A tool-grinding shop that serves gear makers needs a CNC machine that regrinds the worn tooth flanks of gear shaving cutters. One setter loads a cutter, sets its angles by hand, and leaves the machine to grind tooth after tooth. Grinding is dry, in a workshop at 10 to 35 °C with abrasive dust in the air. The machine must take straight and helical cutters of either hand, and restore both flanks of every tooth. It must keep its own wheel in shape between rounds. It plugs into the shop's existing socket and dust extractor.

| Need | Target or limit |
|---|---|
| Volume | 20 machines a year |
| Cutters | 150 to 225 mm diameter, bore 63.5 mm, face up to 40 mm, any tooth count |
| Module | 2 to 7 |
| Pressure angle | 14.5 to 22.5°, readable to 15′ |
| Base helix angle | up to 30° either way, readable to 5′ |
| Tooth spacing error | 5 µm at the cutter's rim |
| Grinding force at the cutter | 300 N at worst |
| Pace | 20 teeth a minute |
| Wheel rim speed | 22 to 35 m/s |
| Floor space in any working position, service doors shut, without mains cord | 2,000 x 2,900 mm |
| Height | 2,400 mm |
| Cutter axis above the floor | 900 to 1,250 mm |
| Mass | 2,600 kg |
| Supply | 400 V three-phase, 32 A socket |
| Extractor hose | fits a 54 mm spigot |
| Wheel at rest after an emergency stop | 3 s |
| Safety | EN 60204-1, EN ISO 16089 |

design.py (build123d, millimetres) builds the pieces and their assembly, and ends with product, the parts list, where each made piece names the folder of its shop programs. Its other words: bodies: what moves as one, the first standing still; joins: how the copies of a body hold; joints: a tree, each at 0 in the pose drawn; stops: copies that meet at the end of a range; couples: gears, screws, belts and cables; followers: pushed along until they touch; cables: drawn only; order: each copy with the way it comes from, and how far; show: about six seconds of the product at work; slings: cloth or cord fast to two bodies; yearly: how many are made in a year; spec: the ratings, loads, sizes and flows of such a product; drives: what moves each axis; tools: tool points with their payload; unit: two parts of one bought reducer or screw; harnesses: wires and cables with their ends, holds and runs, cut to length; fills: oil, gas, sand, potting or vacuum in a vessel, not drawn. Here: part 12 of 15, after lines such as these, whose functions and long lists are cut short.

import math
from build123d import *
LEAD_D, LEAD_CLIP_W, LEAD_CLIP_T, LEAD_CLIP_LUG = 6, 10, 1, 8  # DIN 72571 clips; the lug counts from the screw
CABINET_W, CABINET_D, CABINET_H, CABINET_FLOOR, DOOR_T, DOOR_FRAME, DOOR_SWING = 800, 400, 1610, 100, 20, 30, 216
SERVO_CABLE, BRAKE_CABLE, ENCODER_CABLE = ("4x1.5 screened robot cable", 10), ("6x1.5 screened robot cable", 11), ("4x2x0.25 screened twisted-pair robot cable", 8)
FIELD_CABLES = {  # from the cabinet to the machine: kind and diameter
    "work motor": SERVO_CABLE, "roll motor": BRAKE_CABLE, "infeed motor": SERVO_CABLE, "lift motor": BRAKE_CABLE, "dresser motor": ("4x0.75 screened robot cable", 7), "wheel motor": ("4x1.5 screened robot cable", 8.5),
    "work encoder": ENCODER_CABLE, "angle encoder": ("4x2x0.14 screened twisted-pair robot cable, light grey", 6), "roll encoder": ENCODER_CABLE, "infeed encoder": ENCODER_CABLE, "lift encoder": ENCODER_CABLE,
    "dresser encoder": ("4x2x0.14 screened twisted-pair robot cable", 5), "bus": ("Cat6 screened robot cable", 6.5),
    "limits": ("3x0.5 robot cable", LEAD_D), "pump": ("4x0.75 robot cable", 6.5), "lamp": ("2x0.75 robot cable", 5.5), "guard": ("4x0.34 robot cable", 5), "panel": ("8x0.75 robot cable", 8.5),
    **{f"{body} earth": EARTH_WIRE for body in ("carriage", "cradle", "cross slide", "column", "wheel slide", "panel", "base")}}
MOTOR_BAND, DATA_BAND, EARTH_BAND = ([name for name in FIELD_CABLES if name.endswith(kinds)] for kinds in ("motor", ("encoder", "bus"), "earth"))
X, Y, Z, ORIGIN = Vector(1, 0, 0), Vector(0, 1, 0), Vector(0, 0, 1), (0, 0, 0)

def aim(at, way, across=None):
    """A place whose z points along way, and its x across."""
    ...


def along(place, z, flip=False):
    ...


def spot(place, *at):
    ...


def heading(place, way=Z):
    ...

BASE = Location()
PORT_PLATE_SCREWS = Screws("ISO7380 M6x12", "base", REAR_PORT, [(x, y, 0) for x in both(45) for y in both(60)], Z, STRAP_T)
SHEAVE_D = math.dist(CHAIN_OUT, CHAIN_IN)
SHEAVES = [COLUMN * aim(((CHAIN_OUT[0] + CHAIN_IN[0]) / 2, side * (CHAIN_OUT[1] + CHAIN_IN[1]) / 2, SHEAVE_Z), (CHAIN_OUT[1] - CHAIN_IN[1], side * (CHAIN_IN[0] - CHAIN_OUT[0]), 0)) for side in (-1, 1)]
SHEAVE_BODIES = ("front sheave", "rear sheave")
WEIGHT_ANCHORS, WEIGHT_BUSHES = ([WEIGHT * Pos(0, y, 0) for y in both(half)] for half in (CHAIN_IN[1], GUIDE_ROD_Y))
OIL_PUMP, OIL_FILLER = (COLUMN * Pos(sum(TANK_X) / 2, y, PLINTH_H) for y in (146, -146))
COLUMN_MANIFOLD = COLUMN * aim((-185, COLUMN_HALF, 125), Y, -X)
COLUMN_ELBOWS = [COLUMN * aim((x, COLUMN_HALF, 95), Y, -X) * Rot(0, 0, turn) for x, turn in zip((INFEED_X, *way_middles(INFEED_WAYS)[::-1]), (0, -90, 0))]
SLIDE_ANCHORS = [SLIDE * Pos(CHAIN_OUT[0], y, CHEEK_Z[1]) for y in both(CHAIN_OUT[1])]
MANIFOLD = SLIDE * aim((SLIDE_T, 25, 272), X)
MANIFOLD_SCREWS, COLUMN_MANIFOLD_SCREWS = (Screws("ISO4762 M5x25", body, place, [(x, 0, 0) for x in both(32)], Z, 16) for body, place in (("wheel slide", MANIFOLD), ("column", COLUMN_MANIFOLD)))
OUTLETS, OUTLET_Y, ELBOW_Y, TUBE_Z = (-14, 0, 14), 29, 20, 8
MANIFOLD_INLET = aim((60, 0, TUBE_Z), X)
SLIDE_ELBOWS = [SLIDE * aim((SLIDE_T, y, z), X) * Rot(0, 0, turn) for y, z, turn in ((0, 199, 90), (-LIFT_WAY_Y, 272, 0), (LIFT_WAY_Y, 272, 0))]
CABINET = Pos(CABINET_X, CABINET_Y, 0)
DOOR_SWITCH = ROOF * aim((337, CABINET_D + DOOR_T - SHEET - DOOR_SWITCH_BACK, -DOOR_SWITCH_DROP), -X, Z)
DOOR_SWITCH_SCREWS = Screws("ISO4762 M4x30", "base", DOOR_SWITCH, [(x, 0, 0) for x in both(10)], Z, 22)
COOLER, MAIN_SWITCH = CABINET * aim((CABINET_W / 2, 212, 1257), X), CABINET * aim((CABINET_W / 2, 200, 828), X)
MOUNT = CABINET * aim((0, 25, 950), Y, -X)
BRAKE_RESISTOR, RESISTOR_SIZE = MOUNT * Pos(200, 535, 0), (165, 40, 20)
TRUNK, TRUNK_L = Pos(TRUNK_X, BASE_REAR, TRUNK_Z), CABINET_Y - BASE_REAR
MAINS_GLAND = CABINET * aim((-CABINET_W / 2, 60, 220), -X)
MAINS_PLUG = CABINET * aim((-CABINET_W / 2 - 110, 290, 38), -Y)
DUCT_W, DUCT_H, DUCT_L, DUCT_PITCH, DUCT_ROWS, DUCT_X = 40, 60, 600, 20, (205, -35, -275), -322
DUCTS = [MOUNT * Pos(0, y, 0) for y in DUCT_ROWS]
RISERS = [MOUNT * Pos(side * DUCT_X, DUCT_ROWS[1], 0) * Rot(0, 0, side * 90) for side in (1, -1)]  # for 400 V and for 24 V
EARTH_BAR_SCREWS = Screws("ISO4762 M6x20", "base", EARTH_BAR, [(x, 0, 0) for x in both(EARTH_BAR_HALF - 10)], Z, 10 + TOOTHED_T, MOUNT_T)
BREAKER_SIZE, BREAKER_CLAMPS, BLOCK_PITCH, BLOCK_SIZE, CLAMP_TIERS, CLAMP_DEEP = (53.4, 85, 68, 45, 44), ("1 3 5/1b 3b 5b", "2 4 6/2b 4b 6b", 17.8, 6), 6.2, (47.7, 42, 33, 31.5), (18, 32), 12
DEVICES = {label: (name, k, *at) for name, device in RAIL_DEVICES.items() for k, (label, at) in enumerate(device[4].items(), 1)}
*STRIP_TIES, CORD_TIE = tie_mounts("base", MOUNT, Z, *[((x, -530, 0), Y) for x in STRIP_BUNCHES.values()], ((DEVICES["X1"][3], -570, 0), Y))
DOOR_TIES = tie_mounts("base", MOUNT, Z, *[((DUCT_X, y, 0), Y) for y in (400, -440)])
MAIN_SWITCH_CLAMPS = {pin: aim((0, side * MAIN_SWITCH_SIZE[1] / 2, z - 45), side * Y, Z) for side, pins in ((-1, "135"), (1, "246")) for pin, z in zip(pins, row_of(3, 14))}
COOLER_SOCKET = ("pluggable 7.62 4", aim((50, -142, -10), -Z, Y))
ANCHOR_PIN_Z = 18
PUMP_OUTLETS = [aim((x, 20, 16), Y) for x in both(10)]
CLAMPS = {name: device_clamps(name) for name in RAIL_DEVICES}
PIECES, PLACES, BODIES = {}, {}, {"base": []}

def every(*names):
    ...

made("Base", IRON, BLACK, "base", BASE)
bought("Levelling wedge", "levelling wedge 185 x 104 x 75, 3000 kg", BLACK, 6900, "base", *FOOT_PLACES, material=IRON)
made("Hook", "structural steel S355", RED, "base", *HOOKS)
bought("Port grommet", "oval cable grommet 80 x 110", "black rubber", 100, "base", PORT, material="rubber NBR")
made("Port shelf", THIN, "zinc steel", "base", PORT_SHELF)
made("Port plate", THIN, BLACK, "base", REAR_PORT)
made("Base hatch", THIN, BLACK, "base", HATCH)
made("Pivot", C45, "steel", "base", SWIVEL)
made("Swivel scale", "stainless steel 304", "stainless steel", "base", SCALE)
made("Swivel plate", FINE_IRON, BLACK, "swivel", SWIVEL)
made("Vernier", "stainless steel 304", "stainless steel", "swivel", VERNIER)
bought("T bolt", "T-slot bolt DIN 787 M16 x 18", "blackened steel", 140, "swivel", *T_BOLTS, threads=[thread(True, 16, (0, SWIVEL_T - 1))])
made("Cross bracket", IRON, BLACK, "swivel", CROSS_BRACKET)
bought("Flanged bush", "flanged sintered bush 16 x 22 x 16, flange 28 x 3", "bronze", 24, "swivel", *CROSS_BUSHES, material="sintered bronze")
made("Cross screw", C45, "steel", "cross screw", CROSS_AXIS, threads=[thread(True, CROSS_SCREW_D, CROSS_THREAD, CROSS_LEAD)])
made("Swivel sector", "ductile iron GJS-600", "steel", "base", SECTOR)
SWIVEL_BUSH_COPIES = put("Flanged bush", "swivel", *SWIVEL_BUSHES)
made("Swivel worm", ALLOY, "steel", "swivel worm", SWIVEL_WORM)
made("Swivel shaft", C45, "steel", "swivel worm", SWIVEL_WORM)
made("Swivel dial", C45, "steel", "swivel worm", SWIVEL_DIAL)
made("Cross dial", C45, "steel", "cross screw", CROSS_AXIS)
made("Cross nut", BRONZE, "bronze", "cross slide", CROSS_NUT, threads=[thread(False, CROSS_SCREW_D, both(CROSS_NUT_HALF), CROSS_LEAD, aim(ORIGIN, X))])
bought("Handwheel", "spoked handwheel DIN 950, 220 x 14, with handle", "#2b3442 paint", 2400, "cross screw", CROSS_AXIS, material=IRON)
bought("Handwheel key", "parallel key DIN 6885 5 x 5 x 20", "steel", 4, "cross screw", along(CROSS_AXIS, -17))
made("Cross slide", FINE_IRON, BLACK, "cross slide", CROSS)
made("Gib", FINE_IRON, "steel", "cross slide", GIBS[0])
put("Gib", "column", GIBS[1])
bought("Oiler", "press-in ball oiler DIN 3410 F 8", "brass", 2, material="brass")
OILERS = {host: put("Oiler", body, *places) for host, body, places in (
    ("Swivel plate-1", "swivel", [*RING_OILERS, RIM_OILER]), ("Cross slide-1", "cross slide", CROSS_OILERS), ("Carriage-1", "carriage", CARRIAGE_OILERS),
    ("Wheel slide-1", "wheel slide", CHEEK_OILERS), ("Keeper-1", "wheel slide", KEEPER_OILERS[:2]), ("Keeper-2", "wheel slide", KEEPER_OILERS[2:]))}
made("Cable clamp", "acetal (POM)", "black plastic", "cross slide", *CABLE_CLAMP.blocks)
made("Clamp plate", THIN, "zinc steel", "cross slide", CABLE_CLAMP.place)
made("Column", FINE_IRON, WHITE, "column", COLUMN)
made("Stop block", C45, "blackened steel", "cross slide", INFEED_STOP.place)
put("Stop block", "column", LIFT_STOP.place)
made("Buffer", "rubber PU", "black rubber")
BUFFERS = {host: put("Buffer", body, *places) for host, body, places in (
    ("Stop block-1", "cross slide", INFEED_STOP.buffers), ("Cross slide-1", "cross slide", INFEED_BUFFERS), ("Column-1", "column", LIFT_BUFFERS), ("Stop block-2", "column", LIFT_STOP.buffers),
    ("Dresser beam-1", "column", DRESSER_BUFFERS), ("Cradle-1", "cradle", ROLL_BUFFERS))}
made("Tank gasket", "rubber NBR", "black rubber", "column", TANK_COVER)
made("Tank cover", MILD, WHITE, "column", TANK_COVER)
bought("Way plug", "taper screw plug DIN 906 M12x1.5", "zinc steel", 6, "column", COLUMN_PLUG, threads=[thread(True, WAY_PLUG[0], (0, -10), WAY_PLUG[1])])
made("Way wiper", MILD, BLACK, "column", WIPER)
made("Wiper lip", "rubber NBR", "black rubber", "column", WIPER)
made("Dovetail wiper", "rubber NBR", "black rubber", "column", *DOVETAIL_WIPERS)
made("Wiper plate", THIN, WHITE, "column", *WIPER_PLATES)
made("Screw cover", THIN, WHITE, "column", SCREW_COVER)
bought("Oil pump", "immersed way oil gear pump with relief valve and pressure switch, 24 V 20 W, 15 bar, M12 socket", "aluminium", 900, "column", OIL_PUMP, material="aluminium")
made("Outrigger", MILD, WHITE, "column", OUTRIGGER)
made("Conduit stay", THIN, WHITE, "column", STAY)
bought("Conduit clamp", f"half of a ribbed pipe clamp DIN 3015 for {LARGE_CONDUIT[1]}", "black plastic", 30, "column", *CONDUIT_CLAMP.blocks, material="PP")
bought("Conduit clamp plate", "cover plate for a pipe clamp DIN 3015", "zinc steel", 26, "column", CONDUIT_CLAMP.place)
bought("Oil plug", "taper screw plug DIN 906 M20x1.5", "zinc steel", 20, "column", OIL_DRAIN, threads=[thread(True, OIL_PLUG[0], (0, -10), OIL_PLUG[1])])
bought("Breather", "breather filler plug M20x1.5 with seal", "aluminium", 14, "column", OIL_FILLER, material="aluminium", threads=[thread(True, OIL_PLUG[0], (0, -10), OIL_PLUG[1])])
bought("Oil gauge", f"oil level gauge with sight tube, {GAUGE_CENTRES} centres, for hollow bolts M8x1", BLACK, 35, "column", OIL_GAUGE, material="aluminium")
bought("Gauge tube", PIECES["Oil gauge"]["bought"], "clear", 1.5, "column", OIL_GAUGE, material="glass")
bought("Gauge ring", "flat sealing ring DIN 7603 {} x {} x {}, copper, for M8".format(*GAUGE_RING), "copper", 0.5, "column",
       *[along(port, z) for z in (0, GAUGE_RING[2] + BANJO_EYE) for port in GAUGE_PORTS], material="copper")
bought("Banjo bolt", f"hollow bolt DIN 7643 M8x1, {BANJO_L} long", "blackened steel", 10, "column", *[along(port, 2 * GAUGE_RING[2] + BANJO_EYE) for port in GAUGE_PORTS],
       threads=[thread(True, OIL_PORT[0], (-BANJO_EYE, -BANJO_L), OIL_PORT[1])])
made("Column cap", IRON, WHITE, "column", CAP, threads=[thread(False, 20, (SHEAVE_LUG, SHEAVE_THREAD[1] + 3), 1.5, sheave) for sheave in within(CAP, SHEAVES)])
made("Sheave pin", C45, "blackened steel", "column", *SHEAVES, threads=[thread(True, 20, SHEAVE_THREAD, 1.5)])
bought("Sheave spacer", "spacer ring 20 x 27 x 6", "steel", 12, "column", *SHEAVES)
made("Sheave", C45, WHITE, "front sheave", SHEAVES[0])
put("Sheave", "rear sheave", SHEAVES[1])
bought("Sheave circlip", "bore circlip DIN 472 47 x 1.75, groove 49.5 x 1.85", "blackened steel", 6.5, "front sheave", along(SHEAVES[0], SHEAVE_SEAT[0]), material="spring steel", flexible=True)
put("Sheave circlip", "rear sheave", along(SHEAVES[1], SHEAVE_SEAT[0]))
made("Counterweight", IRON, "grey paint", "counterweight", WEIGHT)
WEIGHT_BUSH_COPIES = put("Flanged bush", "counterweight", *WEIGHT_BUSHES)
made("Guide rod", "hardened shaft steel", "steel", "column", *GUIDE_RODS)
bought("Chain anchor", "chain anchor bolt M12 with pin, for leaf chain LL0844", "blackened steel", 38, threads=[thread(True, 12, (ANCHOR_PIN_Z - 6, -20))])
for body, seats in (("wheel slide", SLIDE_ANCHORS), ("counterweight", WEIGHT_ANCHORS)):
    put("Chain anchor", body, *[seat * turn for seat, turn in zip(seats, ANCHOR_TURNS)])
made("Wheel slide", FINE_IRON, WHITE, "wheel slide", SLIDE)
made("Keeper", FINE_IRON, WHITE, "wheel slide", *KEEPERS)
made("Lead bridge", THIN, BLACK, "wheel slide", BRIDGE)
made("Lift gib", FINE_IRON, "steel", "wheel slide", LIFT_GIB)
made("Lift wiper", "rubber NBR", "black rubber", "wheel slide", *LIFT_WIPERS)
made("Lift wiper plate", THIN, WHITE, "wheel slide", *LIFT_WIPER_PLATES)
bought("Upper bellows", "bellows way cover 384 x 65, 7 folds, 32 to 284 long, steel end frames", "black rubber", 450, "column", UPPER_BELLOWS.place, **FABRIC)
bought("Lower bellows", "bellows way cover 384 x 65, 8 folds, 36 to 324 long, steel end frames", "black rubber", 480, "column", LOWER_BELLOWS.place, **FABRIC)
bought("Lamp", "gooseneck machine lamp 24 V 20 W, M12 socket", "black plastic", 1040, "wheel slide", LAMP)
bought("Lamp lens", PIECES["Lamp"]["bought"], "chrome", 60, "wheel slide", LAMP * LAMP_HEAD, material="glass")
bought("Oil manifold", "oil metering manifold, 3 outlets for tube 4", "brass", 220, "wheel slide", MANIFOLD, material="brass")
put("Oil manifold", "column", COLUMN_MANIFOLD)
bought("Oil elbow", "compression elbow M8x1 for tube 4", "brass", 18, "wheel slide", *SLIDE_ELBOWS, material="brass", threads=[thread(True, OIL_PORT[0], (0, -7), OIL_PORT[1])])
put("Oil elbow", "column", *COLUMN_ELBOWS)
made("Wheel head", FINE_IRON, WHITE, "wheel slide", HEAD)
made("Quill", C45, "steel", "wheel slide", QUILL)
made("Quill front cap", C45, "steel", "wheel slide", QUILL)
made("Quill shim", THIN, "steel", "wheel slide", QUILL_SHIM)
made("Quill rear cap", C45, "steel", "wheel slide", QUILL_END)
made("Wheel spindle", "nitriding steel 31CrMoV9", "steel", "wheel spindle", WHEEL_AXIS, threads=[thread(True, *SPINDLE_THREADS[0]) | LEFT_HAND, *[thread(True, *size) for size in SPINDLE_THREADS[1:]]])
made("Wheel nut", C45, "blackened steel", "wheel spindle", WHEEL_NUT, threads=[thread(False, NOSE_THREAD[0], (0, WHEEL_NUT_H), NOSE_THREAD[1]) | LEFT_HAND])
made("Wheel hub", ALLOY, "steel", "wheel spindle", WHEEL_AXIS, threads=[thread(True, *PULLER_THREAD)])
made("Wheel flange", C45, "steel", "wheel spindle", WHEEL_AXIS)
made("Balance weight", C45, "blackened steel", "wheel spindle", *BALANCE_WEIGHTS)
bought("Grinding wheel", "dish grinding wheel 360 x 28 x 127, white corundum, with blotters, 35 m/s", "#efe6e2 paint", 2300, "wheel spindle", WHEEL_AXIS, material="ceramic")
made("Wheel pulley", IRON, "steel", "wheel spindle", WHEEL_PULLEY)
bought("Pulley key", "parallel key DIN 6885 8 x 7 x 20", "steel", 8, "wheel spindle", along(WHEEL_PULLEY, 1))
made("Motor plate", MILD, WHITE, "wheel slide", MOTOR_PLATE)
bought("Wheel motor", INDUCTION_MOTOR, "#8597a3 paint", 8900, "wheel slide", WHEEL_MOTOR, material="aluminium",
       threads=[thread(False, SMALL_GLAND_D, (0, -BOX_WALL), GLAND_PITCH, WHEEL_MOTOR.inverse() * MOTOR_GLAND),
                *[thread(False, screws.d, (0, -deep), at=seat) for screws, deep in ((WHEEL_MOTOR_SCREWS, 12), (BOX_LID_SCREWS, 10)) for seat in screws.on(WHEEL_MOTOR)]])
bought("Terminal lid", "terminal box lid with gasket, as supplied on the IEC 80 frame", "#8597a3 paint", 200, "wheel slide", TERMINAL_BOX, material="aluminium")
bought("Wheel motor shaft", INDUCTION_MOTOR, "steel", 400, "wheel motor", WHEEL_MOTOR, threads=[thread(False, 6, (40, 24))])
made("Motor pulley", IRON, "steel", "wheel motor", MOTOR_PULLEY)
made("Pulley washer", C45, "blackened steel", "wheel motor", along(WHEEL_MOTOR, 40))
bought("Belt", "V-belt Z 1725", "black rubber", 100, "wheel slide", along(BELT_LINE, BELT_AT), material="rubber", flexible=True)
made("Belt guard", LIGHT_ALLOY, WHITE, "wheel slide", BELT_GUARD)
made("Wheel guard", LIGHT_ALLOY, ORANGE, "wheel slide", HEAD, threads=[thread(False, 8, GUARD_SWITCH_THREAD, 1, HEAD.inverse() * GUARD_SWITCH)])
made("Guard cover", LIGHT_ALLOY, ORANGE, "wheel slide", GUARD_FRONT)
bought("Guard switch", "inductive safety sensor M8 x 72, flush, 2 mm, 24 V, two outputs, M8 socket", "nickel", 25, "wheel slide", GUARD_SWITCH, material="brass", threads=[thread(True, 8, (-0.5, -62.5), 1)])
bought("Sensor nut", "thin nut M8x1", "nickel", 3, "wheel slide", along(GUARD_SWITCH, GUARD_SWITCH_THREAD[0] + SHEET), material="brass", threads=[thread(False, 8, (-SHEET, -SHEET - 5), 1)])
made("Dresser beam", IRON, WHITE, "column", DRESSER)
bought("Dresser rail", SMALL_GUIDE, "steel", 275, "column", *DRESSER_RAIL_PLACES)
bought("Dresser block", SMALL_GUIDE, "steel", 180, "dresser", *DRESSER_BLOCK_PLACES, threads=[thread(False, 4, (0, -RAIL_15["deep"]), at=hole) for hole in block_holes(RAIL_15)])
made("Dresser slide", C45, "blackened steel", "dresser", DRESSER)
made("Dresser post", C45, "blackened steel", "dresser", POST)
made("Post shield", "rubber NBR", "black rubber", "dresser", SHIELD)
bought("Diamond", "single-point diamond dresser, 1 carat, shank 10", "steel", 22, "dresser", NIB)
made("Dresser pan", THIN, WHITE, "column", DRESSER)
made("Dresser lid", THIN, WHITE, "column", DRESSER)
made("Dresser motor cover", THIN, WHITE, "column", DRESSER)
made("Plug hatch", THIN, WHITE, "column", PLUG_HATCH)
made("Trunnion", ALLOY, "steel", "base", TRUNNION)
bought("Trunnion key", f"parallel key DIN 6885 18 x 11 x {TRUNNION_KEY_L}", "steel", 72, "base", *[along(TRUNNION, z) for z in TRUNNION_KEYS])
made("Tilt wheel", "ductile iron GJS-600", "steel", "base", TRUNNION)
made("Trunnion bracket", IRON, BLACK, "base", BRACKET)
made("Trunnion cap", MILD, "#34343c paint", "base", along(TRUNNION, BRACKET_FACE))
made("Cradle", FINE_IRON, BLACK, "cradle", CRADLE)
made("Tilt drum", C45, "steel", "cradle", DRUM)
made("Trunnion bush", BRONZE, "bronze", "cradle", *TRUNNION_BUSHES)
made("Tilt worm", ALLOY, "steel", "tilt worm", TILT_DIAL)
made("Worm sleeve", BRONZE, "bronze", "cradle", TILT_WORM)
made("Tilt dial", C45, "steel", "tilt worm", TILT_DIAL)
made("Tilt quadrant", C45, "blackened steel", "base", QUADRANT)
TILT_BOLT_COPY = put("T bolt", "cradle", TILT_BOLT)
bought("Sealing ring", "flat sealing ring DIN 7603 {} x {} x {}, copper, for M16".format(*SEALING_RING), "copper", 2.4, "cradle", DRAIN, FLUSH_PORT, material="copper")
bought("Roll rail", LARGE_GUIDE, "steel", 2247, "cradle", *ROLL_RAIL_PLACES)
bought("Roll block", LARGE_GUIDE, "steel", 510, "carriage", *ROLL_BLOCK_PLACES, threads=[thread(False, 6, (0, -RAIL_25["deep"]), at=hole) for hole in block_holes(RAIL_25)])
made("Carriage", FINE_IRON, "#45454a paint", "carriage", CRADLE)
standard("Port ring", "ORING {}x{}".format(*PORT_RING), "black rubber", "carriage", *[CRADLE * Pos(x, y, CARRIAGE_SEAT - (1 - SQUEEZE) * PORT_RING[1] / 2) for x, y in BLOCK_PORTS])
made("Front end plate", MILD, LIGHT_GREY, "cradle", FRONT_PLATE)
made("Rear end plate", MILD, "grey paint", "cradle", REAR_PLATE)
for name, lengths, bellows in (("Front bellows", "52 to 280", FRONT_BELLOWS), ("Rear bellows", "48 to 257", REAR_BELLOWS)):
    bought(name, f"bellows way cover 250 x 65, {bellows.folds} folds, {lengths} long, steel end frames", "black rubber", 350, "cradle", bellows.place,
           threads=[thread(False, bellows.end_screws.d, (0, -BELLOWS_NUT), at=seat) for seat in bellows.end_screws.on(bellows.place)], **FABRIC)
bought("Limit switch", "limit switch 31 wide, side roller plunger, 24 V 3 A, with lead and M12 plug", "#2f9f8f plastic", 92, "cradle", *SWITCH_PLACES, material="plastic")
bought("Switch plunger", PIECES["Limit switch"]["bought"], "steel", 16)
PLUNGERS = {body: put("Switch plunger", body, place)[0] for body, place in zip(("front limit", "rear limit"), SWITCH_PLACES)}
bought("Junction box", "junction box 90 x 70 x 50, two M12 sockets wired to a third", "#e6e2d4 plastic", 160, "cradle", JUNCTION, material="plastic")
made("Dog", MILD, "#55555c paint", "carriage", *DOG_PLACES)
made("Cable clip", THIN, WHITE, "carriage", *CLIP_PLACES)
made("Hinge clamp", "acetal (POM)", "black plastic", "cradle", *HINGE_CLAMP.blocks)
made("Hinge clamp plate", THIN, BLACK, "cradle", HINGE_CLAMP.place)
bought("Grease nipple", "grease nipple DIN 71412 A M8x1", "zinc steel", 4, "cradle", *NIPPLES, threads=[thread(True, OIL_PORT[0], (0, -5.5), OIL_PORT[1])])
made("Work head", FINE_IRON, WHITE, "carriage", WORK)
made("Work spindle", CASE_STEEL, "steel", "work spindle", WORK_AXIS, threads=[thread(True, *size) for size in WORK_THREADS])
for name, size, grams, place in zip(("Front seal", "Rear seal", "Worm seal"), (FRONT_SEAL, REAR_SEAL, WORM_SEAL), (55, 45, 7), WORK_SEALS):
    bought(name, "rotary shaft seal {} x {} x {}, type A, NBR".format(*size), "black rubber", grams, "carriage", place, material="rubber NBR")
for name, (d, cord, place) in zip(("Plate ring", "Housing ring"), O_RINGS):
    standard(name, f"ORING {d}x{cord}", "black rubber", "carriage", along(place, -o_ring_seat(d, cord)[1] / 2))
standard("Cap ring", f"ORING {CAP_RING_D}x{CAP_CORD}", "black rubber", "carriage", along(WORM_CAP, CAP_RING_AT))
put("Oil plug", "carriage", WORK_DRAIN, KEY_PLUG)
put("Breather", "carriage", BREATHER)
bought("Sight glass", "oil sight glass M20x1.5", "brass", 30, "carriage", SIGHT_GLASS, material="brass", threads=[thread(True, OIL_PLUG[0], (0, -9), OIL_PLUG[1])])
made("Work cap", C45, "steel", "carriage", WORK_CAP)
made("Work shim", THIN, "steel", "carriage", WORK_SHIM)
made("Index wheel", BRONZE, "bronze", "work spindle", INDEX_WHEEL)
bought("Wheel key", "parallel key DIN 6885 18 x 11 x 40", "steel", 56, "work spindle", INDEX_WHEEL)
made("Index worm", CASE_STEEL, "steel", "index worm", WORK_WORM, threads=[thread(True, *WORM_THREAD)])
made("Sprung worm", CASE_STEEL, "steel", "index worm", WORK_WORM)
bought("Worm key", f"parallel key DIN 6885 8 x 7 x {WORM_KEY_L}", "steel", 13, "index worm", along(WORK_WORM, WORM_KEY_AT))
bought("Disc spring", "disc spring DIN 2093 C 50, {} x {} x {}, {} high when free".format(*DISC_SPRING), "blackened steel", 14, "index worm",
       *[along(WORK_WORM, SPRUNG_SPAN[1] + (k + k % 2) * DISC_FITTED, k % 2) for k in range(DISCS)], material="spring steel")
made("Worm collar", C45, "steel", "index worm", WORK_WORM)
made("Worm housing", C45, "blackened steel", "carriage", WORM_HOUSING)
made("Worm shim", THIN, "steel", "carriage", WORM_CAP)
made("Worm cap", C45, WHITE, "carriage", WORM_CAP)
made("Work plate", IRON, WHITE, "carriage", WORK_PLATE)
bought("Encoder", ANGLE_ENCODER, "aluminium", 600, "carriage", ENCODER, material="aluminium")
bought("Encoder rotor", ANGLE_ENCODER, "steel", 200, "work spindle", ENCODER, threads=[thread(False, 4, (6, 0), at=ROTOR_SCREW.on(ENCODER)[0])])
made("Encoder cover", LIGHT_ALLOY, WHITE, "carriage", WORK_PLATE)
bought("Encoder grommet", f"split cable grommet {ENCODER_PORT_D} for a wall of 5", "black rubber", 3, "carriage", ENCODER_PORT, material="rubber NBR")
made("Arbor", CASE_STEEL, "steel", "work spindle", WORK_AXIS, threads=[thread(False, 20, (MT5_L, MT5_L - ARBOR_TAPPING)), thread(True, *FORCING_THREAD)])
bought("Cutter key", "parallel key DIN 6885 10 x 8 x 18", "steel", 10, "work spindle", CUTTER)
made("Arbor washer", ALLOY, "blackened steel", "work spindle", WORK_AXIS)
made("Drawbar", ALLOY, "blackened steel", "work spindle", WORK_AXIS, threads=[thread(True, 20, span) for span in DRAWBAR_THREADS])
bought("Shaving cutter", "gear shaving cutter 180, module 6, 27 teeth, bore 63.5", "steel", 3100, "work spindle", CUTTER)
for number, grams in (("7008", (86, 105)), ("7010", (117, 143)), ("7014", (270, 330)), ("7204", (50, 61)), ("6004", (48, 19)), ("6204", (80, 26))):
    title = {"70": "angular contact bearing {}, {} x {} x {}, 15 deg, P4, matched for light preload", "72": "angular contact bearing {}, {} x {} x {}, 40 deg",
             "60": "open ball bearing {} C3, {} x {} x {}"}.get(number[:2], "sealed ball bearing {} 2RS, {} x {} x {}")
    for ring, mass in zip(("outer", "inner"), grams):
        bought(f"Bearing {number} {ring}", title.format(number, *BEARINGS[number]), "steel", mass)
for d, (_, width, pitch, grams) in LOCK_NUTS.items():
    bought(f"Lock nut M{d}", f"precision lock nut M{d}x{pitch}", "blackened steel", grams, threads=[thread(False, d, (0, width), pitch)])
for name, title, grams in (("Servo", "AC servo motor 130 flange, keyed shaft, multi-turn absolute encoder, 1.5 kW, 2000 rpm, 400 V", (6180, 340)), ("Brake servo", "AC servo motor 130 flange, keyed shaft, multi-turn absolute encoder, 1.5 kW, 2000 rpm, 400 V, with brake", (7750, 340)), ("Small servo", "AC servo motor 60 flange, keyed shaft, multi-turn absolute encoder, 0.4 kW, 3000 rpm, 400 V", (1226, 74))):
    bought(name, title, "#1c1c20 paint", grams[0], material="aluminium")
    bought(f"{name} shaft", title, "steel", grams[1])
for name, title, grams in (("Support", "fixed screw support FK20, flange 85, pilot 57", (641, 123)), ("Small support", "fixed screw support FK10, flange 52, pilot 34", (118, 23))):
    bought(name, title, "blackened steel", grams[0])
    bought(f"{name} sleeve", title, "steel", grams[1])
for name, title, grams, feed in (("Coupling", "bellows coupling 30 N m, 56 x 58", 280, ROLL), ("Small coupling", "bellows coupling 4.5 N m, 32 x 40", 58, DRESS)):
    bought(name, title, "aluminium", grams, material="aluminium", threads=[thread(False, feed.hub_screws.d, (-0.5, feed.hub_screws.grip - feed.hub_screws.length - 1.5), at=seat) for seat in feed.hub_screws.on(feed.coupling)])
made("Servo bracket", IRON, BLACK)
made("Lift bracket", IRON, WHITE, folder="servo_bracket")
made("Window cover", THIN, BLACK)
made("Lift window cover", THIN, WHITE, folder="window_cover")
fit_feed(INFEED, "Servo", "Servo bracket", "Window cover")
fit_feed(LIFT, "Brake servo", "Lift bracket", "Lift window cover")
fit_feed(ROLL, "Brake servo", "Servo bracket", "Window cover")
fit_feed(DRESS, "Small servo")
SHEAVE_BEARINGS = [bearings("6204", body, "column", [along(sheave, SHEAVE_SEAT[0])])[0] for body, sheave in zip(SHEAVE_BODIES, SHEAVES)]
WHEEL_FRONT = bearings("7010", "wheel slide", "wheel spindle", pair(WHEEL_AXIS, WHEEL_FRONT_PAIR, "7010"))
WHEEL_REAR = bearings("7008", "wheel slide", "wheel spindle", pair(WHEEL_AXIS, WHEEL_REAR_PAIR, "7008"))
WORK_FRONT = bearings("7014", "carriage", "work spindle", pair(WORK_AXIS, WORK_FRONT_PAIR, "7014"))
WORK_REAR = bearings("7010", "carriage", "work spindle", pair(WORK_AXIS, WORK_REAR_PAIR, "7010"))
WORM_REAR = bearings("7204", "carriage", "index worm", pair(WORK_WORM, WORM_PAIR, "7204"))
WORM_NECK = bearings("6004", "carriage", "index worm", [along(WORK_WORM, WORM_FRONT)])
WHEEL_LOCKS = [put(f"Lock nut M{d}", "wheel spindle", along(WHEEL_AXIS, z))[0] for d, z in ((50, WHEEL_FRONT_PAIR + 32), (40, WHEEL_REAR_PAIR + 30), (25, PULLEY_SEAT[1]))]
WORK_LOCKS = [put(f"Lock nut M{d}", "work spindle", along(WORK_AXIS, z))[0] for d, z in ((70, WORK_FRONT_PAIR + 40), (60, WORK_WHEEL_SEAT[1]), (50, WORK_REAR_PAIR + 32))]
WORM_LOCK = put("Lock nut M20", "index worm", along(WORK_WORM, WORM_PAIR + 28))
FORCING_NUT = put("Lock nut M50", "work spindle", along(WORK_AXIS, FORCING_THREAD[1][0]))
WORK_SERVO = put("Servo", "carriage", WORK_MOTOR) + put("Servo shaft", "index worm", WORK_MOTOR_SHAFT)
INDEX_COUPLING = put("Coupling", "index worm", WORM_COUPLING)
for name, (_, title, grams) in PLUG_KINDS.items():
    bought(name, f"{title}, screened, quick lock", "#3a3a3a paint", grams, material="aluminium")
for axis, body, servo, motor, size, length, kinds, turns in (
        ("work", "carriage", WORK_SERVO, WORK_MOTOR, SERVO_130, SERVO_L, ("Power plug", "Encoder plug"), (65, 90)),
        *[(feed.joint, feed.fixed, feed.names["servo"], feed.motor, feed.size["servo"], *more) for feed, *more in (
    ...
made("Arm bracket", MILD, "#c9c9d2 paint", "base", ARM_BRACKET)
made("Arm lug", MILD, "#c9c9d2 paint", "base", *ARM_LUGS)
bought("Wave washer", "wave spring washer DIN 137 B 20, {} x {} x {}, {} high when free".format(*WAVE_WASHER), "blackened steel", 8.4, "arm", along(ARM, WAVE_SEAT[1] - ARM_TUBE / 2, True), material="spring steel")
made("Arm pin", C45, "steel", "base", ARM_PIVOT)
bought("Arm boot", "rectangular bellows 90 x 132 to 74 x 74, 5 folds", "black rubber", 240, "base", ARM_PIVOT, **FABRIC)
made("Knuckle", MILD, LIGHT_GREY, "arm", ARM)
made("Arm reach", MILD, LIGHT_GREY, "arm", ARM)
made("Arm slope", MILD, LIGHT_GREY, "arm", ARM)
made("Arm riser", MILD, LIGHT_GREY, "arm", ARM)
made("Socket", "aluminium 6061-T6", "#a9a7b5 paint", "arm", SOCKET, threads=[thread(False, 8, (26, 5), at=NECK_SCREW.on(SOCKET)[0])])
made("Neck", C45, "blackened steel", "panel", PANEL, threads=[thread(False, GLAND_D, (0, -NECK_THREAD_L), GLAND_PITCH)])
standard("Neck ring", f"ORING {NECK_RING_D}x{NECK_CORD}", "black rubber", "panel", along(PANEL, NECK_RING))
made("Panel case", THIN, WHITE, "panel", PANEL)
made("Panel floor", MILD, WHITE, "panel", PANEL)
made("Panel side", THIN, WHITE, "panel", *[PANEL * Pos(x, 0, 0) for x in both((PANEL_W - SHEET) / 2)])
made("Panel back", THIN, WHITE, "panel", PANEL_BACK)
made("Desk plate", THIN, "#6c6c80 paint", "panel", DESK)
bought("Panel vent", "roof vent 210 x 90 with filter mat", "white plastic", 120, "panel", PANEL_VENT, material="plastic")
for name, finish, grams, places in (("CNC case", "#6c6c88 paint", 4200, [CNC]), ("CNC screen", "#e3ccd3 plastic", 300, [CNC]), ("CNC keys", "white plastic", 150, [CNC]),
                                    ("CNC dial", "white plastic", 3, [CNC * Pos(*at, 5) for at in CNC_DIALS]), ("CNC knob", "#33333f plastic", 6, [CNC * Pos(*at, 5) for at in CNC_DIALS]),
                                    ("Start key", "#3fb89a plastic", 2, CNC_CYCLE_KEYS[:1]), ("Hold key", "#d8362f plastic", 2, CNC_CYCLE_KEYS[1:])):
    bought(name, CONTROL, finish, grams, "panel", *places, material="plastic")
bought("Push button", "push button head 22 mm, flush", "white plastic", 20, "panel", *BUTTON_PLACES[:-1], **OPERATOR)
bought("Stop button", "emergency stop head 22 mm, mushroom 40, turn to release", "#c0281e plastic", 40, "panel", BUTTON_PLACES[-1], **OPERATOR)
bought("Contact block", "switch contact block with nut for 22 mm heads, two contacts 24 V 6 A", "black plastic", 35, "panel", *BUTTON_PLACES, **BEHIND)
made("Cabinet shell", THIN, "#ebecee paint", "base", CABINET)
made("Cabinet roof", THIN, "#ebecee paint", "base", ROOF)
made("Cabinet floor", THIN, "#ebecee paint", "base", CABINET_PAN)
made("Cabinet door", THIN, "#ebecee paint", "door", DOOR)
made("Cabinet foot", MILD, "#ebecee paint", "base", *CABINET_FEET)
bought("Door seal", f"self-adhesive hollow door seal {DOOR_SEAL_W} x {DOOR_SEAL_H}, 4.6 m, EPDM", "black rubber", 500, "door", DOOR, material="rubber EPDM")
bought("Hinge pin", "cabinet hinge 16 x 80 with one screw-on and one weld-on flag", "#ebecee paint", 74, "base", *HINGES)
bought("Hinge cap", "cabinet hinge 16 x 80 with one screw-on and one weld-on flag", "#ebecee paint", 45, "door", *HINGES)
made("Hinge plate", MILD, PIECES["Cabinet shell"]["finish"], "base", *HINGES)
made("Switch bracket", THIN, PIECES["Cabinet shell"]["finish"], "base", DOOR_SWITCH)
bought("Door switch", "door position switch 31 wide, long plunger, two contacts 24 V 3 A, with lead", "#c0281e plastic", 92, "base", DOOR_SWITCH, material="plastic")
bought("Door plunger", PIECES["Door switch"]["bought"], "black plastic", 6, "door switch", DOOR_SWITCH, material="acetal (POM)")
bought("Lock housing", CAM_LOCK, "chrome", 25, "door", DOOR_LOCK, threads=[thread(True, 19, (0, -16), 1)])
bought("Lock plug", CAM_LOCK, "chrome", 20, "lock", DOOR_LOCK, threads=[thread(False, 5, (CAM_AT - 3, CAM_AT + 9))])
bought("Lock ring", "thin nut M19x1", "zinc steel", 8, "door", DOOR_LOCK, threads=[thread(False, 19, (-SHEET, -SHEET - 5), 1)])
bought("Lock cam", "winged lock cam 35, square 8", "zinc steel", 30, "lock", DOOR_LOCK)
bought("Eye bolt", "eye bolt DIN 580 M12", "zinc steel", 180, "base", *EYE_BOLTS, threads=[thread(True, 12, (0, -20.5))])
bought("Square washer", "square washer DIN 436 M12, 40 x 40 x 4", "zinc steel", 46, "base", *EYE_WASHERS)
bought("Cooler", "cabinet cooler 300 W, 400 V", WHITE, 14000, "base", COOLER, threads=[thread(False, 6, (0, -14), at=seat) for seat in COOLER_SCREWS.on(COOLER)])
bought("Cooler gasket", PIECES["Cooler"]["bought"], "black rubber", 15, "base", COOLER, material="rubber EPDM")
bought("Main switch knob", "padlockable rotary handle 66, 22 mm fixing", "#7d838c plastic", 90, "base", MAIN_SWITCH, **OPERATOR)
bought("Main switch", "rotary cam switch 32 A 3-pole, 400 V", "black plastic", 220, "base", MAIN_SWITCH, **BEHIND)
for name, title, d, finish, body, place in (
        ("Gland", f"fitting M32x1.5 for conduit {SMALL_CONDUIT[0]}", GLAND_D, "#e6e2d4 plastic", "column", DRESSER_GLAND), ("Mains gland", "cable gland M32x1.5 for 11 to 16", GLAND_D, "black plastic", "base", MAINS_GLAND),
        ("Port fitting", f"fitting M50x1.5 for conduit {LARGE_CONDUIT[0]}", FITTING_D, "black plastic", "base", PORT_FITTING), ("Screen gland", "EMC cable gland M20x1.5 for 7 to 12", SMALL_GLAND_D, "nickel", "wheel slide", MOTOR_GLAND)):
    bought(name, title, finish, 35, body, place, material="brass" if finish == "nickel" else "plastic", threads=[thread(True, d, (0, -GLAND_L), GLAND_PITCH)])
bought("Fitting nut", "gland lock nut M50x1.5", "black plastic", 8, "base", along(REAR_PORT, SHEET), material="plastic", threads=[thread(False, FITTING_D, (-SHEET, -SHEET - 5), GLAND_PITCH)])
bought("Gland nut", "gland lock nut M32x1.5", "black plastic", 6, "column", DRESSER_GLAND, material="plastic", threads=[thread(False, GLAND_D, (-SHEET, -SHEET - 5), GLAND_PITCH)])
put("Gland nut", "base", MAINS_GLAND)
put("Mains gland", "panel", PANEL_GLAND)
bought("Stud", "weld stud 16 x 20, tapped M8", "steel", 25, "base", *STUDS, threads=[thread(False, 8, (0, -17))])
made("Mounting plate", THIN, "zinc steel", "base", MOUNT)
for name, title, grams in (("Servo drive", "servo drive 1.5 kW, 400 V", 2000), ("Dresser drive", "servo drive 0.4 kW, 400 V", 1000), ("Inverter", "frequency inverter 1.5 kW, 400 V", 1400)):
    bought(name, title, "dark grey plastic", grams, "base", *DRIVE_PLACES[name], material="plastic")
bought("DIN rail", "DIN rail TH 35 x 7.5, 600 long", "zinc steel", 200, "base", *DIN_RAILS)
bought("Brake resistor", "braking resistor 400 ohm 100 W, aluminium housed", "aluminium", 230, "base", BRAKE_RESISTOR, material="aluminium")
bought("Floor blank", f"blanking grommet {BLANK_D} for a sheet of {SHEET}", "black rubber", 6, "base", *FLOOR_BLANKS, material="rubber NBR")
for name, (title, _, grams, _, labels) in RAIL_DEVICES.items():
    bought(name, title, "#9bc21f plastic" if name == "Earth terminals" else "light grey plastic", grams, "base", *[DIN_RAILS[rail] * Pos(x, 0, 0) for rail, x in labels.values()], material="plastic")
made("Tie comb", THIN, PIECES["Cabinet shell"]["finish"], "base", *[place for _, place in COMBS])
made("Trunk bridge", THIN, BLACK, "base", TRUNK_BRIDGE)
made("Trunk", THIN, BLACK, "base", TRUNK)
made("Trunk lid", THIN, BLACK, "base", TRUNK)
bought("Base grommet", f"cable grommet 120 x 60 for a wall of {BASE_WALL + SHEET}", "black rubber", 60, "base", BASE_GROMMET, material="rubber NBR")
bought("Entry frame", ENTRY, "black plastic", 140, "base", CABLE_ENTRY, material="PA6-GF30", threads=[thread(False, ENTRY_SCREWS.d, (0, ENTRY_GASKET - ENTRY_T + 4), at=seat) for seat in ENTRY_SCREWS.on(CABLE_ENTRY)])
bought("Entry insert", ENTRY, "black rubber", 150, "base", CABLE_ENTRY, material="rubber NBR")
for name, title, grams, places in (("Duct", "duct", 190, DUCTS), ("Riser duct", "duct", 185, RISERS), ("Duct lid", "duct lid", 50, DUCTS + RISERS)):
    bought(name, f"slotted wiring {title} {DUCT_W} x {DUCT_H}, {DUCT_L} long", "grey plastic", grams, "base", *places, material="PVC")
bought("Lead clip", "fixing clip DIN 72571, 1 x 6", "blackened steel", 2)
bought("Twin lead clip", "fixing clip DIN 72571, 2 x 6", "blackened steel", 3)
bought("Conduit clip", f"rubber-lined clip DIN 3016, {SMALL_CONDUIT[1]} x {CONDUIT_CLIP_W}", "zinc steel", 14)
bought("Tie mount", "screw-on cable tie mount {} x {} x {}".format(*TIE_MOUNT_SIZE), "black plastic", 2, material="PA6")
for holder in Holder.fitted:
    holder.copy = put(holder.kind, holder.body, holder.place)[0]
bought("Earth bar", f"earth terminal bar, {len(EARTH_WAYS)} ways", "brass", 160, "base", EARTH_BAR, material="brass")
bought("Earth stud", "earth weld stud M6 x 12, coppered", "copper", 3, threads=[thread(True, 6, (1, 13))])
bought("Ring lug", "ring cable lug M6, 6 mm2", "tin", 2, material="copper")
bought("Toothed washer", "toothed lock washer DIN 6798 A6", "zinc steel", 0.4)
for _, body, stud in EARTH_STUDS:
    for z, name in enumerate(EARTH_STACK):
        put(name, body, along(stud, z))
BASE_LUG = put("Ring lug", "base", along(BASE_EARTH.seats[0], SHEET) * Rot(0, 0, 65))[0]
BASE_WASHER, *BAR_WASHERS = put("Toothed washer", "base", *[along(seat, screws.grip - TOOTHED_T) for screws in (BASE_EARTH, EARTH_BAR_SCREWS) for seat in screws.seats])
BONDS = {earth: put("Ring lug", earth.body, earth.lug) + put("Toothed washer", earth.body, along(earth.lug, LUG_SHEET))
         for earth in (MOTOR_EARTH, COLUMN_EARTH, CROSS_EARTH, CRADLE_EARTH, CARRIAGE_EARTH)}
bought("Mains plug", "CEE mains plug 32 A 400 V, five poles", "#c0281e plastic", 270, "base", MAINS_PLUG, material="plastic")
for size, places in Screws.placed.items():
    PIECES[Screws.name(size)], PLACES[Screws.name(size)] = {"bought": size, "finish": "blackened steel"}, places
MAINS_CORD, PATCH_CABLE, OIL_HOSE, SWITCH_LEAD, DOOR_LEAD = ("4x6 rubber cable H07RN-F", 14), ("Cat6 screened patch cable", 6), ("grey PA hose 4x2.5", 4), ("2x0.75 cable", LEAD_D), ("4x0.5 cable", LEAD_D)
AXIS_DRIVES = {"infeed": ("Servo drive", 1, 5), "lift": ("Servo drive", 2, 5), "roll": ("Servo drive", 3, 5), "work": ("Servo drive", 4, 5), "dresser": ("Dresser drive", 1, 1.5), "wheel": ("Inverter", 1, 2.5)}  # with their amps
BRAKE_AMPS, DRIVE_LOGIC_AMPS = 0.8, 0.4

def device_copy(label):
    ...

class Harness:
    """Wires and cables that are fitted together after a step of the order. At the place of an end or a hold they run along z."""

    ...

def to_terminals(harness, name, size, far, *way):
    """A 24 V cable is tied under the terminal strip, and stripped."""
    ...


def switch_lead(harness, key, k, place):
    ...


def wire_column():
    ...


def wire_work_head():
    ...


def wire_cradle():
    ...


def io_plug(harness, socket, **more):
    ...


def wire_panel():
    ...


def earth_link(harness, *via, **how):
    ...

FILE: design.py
def laid_in(points):
    """A long stretch lies loose in its duct; the short ones between the slots, and those to the clamps, are bent by hand."""
    middles = [((a + b) / 2, (b - a).length) for a, b in zip(points, points[1:])]
    for name, duct in zip(every("Duct", "Riser duct"), DUCTS + RISERS):
        inside = sum(length for middle, length in middles if abs(spot(duct.inverse(), *middle).Y) < 1)
        if inside > max(100, 0.6 * sum(length for _, length in middles)):
            return {"in": name}
    return {"dressed": True}

def wire_plate(name, after, riser, lane, wires):
    """Wires between the devices of the cabinet. They lie at one height in the ducts, change rows in one riser, and leave by the slot nearest to their clamp."""
    h, bunches, keys, taps = Harness(name, after), {}, {}, {}
    for end in dict.fromkeys(end for wire in wires for end in wire[1:3]):
        label, pin = end.split(".")
        bunch = CLAMPS[DEVICES[label][0]][pin][1] if label in DEVICES else int(pin) % 2 if label == "main switch" else 0
        bunches.setdefault((label, bunch), []).append(pin)
    for (label, _), pins in bunches.items():
        if label in DEVICES:
            key = h.clamps(label, [pin for pin in CLAMPS[DEVICES[label][0]] if pin in pins])
        elif label == "main switch":
            key = h.row(f"{label} {'/'.join(pins)}", "Main switch-1", {pin: MAIN_SWITCH * MAIN_SWITCH_CLAMPS[pin] for pin in pins})
        elif label == "cooler":
            key = h.end(label, "Cooler-1", COOLER_SOCKET[0], COOLER * COOLER_SOCKET[1], keyed="coding pins: cooler")
        else:
            key = h.drive_plug(*label.split())
        keys |= {f"{label}.{pin}": f"{key}.{pin}" for pin in pins}
    h.wires += [[net, keys[start], keys[end], *rest] for net, start, end, *rest in wires]

    edge, clear, forks, legs, taps, stops = spot(MOUNT.inverse() * RISERS[riser]).X, DUCT_W / 2 + 12, {}, [], {}, {}
    inward = -math.copysign(1, edge)

    def fork(key, corner, way, *onward):
        """Wires part from the others a little before their corner."""
        forks[key] = MOUNT * aim(Vector(*corner, lane) - way * 14, way)
        legs.append([key, (*corner, lane), *onward])
        return key

    for key in h.ends:
        at, near, far = (spot(MOUNT.inverse() * h.places[key], 0, 0, z) for z in (0, 18, 36))
        if abs(at.X) > DUCT_L / 2:  # on the cabinet's wall
            slot, beside_it = DUCT_ROWS[1] + DUCT_PITCH * round((far.Y - DUCT_ROWS[1]) / DUCT_PITCH), edge - inward * clear
            stops[slot] = fork(f"riser at {key}", (edge, slot), Y, (beside_it, slot, lane), (beside_it, slot, at.Z), key)
        else:
            row, slot = min(DUCT_ROWS, key=lambda y: abs(y - near.Y)), DUCT_PITCH * round(at.X / DUCT_PITCH)
            jog = [(slot, row + math.copysign(clear, at.Y - row), lane), tuple(near)] if abs(near.Y - row) > clear + 12 else [(slot, row + math.copysign(DUCT_W / 2 + 6, at.Y - row), lane)]
            taps.setdefault(row, {})[slot] = fork(f"duct {DUCT_ROWS.index(row) + 1} slot {(slot + DUCT_L // 2) // DUCT_PITCH}", (slot, row), inward * X, *jog, key)
    for row, slots in taps.items():
        chain_of = [slots[slot] for slot in sorted(slots, reverse=inward < 0)]
        legs += map(list, zip(chain_of, chain_of[1:]))
        if len(taps) > 1:
            stops[row] = fork(f"riser at duct {DUCT_ROWS.index(row) + 1}", (edge, row), Y, chain_of[0])
    legs += [[stops[low], stops[high]] for low, high in zip(sorted(stops), sorted(stops)[1:])]
    for key, place in forks.items():
        met = [leg if leg[0] == key else leg[::-1] for leg in legs if key in leg]
        if len(met) > 2:
            h.hold(key, place)
        else:  # all wires go on together
            legs = [leg for leg in legs if key not in leg] + [list(dict.fromkeys(met[0][:0:-1] + met[1][1:]))]
    for start, *corners, end in legs:
        h.run(start, *[spot(MOUNT, *corner) for corner in corners], end, **laid_in([spot(h.places[start]), *[spot(MOUNT, *corner) for corner in corners], spot(h.places[end])]))


def phases(stage, start, start_pins, end, end_pins, mm2, amps):
    return [(f"{stage}L{k}", f"{start}.{a}", f"{end}.{b}", f"{mm2} mm2 black 600 V", amps) for k, (a, b) in enumerate(zip(start_pins.split(), end_pins.split()), 1)]


def direct(net, start, end, amps, mm2=0.75):
    return net, start, end, f"{mm2} mm2 {'white-blue' if net == '0V' else 'blue'}", amps


ABOVE, BELOW, TWIN_ABOVE, TWIN_BELOW, LINES, POLES = "1 3 5", "2 4 6", "1b 3b 5b", "2b 4b 6b", "L1 L2 L3", "1 2 3"
DRIVES_AMPS = sum(amps for *_, amps in AXIS_DRIVES.values())
MAINS_AMPS = DRIVES_AMPS + 2
BRANCHES = {"infeed": (6, "Q4", ABOVE, 2.5), "lift": (6, "Q4", TWIN_ABOVE, 2.5), "roll": (7, "Q5", ABOVE, 2.5), "work": (7, "Q5", TWIN_ABOVE, 2.5), "dresser": (8, "Q6", ABOVE, 1.5), "wheel": (8, "Q6", TWIN_ABOVE, 1.5)}
POWER_WIRES = [  # a feed goes on from breaker to breaker at its full size, by their twin clamps
    *phases("", "X1", POLES, "main switch", ABOVE, 10, MAINS_AMPS), *phases(1, "main switch", BELOW, "Q1", TWIN_BELOW, 10, MAINS_AMPS),
    *phases(1, "Q1", BELOW, "Q2", TWIN_BELOW, 10, 2), *phases(1, "Q2", BELOW, "Q3", BELOW, 10, 1),
    *phases(2, "Q1", ABOVE, "K1", ABOVE, 6, DRIVES_AMPS), *phases(4, "K2", BELOW, "Z1", LINES, 6, DRIVES_AMPS),
    *[wire for axis, (stage, breaker, pins, mm2) in BRANCHES.items() for wire in phases(stage, breaker, pins, f"{axis} mains", POLES, mm2, AXIS_DRIVES[axis][2])],
    *phases(9, "Q2", ABOVE, "G1", LINES, 1.5, 1), *phases(10, "Q3", ABOVE, "cooler", POLES, 1.5, 1),
    *[("PE", f"X5.{k}", end, f"{mm2} mm2 green-yellow 600 V") for k, (end, mm2) in enumerate((("Z1.PE", 6), ("G1.PE", 1.5), ("cooler.4", 1.5), *[(f"{axis} mains.4", 2.5) for axis in BRANCHES]), 1)]]
FILTER_WIRES = [wire for start, pins, breaker in (("Z1", "U V W", "Q4"), ("Q4", BELOW, "Q5"), ("Q5", BELOW, "Q6"))
                for wire in phases(5, start, pins, breaker, TWIN_BELOW, 6, sum(AXIS_DRIVES[axis][2] for axis in BRANCHES if BRANCHES[axis][1] >= breaker))]
CHAIN = list(AXIS_DRIVES)[::-1]  # 24 V, the run signal and the bus go from drive to drive in this order
CHAIN_AMPS = [round(sum(DRIVE_LOGIC_AMPS + BRAKE_AMPS * (FIELD_CABLES[f"{axis} motor"] is BRAKE_CABLE) for axis in CHAIN[k:]), 1) for k in range(len(CHAIN))]
CONTROL_WIRES = [
    *[direct("+24V", *link, 4) for link in (("G1.P1", "F1.2b", 10), ("F1.2", "F2.2b", 6.5), ("F2.2", "F3.2b", 4))], direct("0V", "G1.M1", "X4.7", 10, 4), ("0V>PE", "G1.M2", "X5.10", "4 mm2 green-yellow"),
    direct("+24V control", "F1.1", "X3.1", 3.5, 1), direct("+24V CNC", "F2.1", "X2.18", 2.5),
    *[direct("+24V control", f"X3.{k}", end, amps) for k, (end, amps) in enumerate((("A1.24V", 0.6), ("K5.A1", 0.15), ("K5.13", 0.1), ("K5.23", 0.01), ("K5.37", 0.25), ("K5.47", 0.25), ("K3.11", 0.9), ("K4.11", 0.9)), 2)],
    *[direct("0V", f"X4.{k}", end, amps) for k, end, amps in ((1, "K1.A2", 0.25), (2, "A1.0V", 0.6), (3, "K3.A2", 0.02), (4, "K4.A2", 0.02), (5, "K5.A2", 0.15),
                                                             (8, "K2.A2", 0.25), (9, "X2.9", 0.9), (10, "X2.13", 0.9), (11, "X2.15", 0.05), (12, "X2.19", 2.5))],
    *[direct(net, start, f"{axis} control.{k}", 0.1 if net == "run" else amps, 1)
      for axis, amps, starts in zip(CHAIN, CHAIN_AMPS, [("F3.1", "X4.6", "K5.14"), *[[f"{axis} control.{k}" for k in (4, 5, 6)] for axis in CHAIN]])
      for k, (net, start) in enumerate(zip(("+24V drives", "0V", "run"), starts), 1)],
    direct("guard supply", "A1.V1", "X2.14", 0.15),  # both channels go from the guard switch through the stop button and the door switch to the safety relay
    *[direct(f"stop {net}", start, end, 0.05) for net, start, end in (("A1", "X2.16", "X2.20"), ("B1", "X2.17", "X2.22"), ("A2", "X2.21", "X2.1"), ("B2", "X2.23", "X2.3"), ("A3", "X2.2", "K5.S12"), ("B3", "X2.4", "K5.S22"))],
    *[direct(f"reset {k}", start, end, 0.05) for k, (start, end) in enumerate((("K5.S33", "X2.24"), ("X2.25", "K1.21"), ("K1.22", "K2.21"), ("K2.22", "K5.S34")), 1)],
    direct("stop state", "K5.24", "A1.I1", 0.01), direct("K1 coil", "K5.38", "K1.A1", 0.25), direct("K2 coil", "K5.48", "K2.A1", 0.25),
    direct("pump on", "A1.Q1", "K3.A1", 0.02), direct("lamp on", "A1.Q2", "K4.A1", 0.02), direct("+24V pump", "K3.14", "X2.8", 0.9), direct("+24V lamp", "K4.14", "X2.12", 0.9),
    *[direct(net, f"A1.{pin}", f"X2.{k}", 0.02) for net, pin, k in (("limit supply", "V2", 5), ("front limit", "I2", 6), ("rear limit", "I3", 7), ("pressure supply", "V4", 10), ("oil pressure", "I4", 11))]]

def wire_cabinet():
    on_bench, in_shell = EARTH_BAR_SCREWS.nuts[-1], DOOR_SWITCH_SCREWS.copies[-1]
    wire_plate("Control", on_bench, 1, 44, CONTROL_WIRES)
    wire_plate("Power", in_shell, 0, CLAMP_TIERS[0], POWER_WIRES)
    wire_plate("Contactor link", on_bench, 0, CLAMP_TIERS[0], phases(3, "K1", BELOW, "K2", ABOVE, 6, DRIVES_AMPS))
    wire_plate("Filter link", on_bench, 0, CLAMP_TIERS[0], FILTER_WIRES)
    for before, axis in zip([None, *CHAIN], CHAIN):
        h = Harness(f"Bus to {axis} drive", on_bench)
        ends = h.drive_plug(before, "bus out") if before else io_plug(h, "bus out"), h.drive_plug(axis, "bus in")
        h.run(*ends)
        h.cable(PATCH_CABLE, *ends)

    h = Harness("Brake resistor", on_bench)
    plug, lead = h.drive_plug("wheel", "resistor"), h.end("resistor", "Brake resistor-1", "lead", BRAKE_RESISTOR * aim((RESISTOR_SIZE[0] / 2 - 15, -10, 13), X))
    h.run(plug, spot(MOUNT, 300, 505, 45), lead, cover="twisted")
    h.wires += [[net, f"{plug}.{k}", f"{lead}.{k}", "1.5 mm2 white silicone 1000 V", 1] for k, net in enumerate(("DC link+", "chopper"), 1)]

    h = Harness("Door switch", in_shell)
    switch, (top, foot) = switch_lead(h, "door switch", "Door switch-1", DOOR_SWITCH), [h.tie(holder, LEAD_D / 2) for holder in DOOR_TIES]
    h.run(switch, top)
    h.run(top, foot, **{"in": "Riser duct-1"})
    to_terminals(h, "door", DOOR_LEAD, switch, foot, spot(MOUNT, -283, -572, 13))

    h = Harness("Terminal earth", on_bench)
    terminal, way = h.row("X5 5a", device_copy("X5"), {"1": PLACES["Earth terminals"][0] * CLAMPS["Earth terminals"]["5a"][0]}), h.bar_way(7, 1)
    earth_link(h, terminal, way)
    h = Harness("Cabinet earth", "Earth stud-1")
    earth_link(h, h.bar_way(9), h.stud("shell stud", 1))
    h = Harness("Base earth", PORT_PLATE_SCREWS.copies[-1])
    way, entry = h.bar_way(EARTH_BAND.index("base earth")), h.entry("base earth")
    earth_link(h, h.lug("base earth", "Base-1", BASE_LUG), spot(TRUNK, -60, 50, 48), entry, *h.to_bar(entry, way))
    h = Harness("Door earth", "Earth stud-5")
    earth_link(h, h.stud("hinge stud", 5), 340, spot(MOUNT, 350, -370, 300), h.stud("door stud", 2, "@door"))

    h = Harness("Mains cord", "Mains plug-1")
    plug, gland, tie = h.end("mains plug", "Mains plug-1", "mould", along(MAINS_PLUG, 0, True)), h.hold("mains gland", along(MAINS_GLAND, 18), by="Mains gland-1"), h.tie(CORD_TIE, MAINS_CORD[1] / 2)
    jacket, cores = h.strip("cord jacket", "base", along(h.places[tie], 40)), [*[(f"L{k}", f"{k}a", colour, MAINS_AMPS) for k, colour in enumerate(("brown", "black", "grey"), 1)], ("PE", "1", "green-yellow", 0)]
    floor = ((170, 470, 8), (400, 520, 8), (640, 250, 8), (640, -170, 8), (460, -350, 8), (290, -200, 30), (220, 0, 140))  # 2.5 m of cord lie beside the cabinet, under the door's swing
    h.run(plug, *[spot(CABINET, -CABINET_W / 2 - x, y, z) for x, y, z in floor], gland, tie, jacket)
    h.cable(MAINS_CORD, plug, jacket, [(net, net, net, *rest) for net, _, *rest in cores])
    h.tails(MAINS_CORD, jacket, h.clamps("X1", ["1a", "2a", "3a"]), cores[:3])
    way = h.bar_way(10, 1)
    h.tails(MAINS_CORD, jacket, way, cores[3:], spot(h.places[jacket], 0, 0, 50), spot(h.places[way], 0, 0, 35))  # the longest core: it is the last to tear


def wire_oil():
    h = Harness("Column oil hose", COLUMN_MANIFOLD_SCREWS.copies[-1])
    ends = h.end("pump outlet", "Oil pump-1", "fitting", along(OIL_PUMP * PUMP_OUTLETS[0], ELBOW_Y)), h.end("column manifold", "Oil manifold-2", "fitting", COLUMN_MANIFOLD * MANIFOLD_INLET)
    h.run(ends[0], spot(COLUMN_MANIFOLD, 88, 50, 28), ends[1])
    h.cable(OIL_HOSE, *ends)


for lay in (wire_column, wire_work_head, wire_cradle, wire_panel, wire_cabinet, wire_oil):
    lay()


# ---------------------------------------------------------------- Axes, drives, chains and oil tubes

def joint(name, kind, on, moves, place, axis=None, **more):
    return {"name": name, "type": kind, "on": on, "moves": moves, "at": spot(place), "axis": axis or heading(place), **more}


def rotor(name, on, place, **more):
    return joint(name, "hinge", on, name, place, **more)


def feed_drive(feed, torque, rpm, brake=False):
    """Thrust at 90 % efficiency; the peak is three times the rating."""
    thrust = round(0.9 * 2000 * math.pi * torque / feed.size["lead"], -2) - 100
    return {"joint": feed.joint, "by": feed.names["servo"], "rated": thrust, "peak": 3 * thrust, "speed": round(rpm * feed.size["lead"] / 60) - 1, "brake": brake}


def cable(d, *points, finish="black rubber"):
    """Each point is a body, a frame, and a place and a direction in that frame."""
    return {"d": d, "finish": finish, "through": [[body, spot(frame, *at), heading(frame, Vector(way).normalized())] for body, frame, at, way in points]}


def round_corners(body, frame, path):
    """The points of a cable that runs straight between the corners of a path."""
    points = []
    for a, b in zip(path, path[1:]):
        way, r = (b - a).normalized(), min(12, (b - a).length / 3)
        points += [(body, frame, end + way * back, way) for end, back in ((a, r * (a != path[0])), (b, -r * (b != path[-1])))]
    return points


def chain(k):
    outer, inner = (Vector(spot(anchor).X, spot(anchor).Y, spot(SHEAVES[k]).Z) for anchor in (SLIDE_ANCHORS[k], WEIGHT_ANCHORS[k]))
    return cable(12, ("wheel slide", SLIDE_ANCHORS[k], (0, 0, ANCHOR_PIN_Z), Z), ("column", BASE, outer, Z), (SHEAVE_BODIES[k], BASE, spot(SHEAVES[k]) + Z * SHEAVE_D / 2, inner - outer),
                 ("column", BASE, inner, -Z), ("counterweight", WEIGHT_ANCHORS[k], (0, 0, ANCHOR_PIN_Z), -Z), finish="blackened steel")


def oil_tube(body, manifold, outlet, elbow, *corners):
    """A 4 mm tube along a face, from an outlet of a manifold round corners to an elbow."""
    path = [Vector(OUTLETS[outlet], OUTLET_Y - 8, TUBE_Z), *[Vector(*corner, TUBE_Z) for corner in corners], spot(manifold.inverse() * elbow, 0, ELBOW_Y - 8, TUBE_Z)]
    return cable(4, *round_corners(body, manifold, path), finish="brass")


OIL_TUBES = [  # from each manifold to a ball nut and two ways
    oil_tube("wheel slide", MANIFOLD, 0, SLIDE_ELBOWS[0], (-14, 44), (-62, 44), (-62, -73)),
    oil_tube("wheel slide", MANIFOLD, 1, SLIDE_ELBOWS[1], (0, 52), (-182.5, 52)),
    oil_tube("wheel slide", MANIFOLD, 2, SLIDE_ELBOWS[2], (14, 44), (132.5, 44)),
    oil_tube("column", COLUMN_MANIFOLD, 0, COLUMN_ELBOWS[0], (-14, 44), (-55, 44)),
    oil_tube("column", COLUMN_MANIFOLD, 1, COLUMN_ELBOWS[1], (0, 52), (-150, 52), (-150, -30)),
    oil_tube("column", COLUMN_MANIFOLD, 2, COLUMN_ELBOWS[2], (14, 44), (90, 44))]


def plain(value):
    """Vectors and tuples as lists."""
    if isinstance(value, dict):
        return {k: plain(v) for k, v in value.items()}
    return [plain(v) for v in value] if isinstance(value, (list, tuple, Vector)) else round(value, 6) if isinstance(value, float) else value
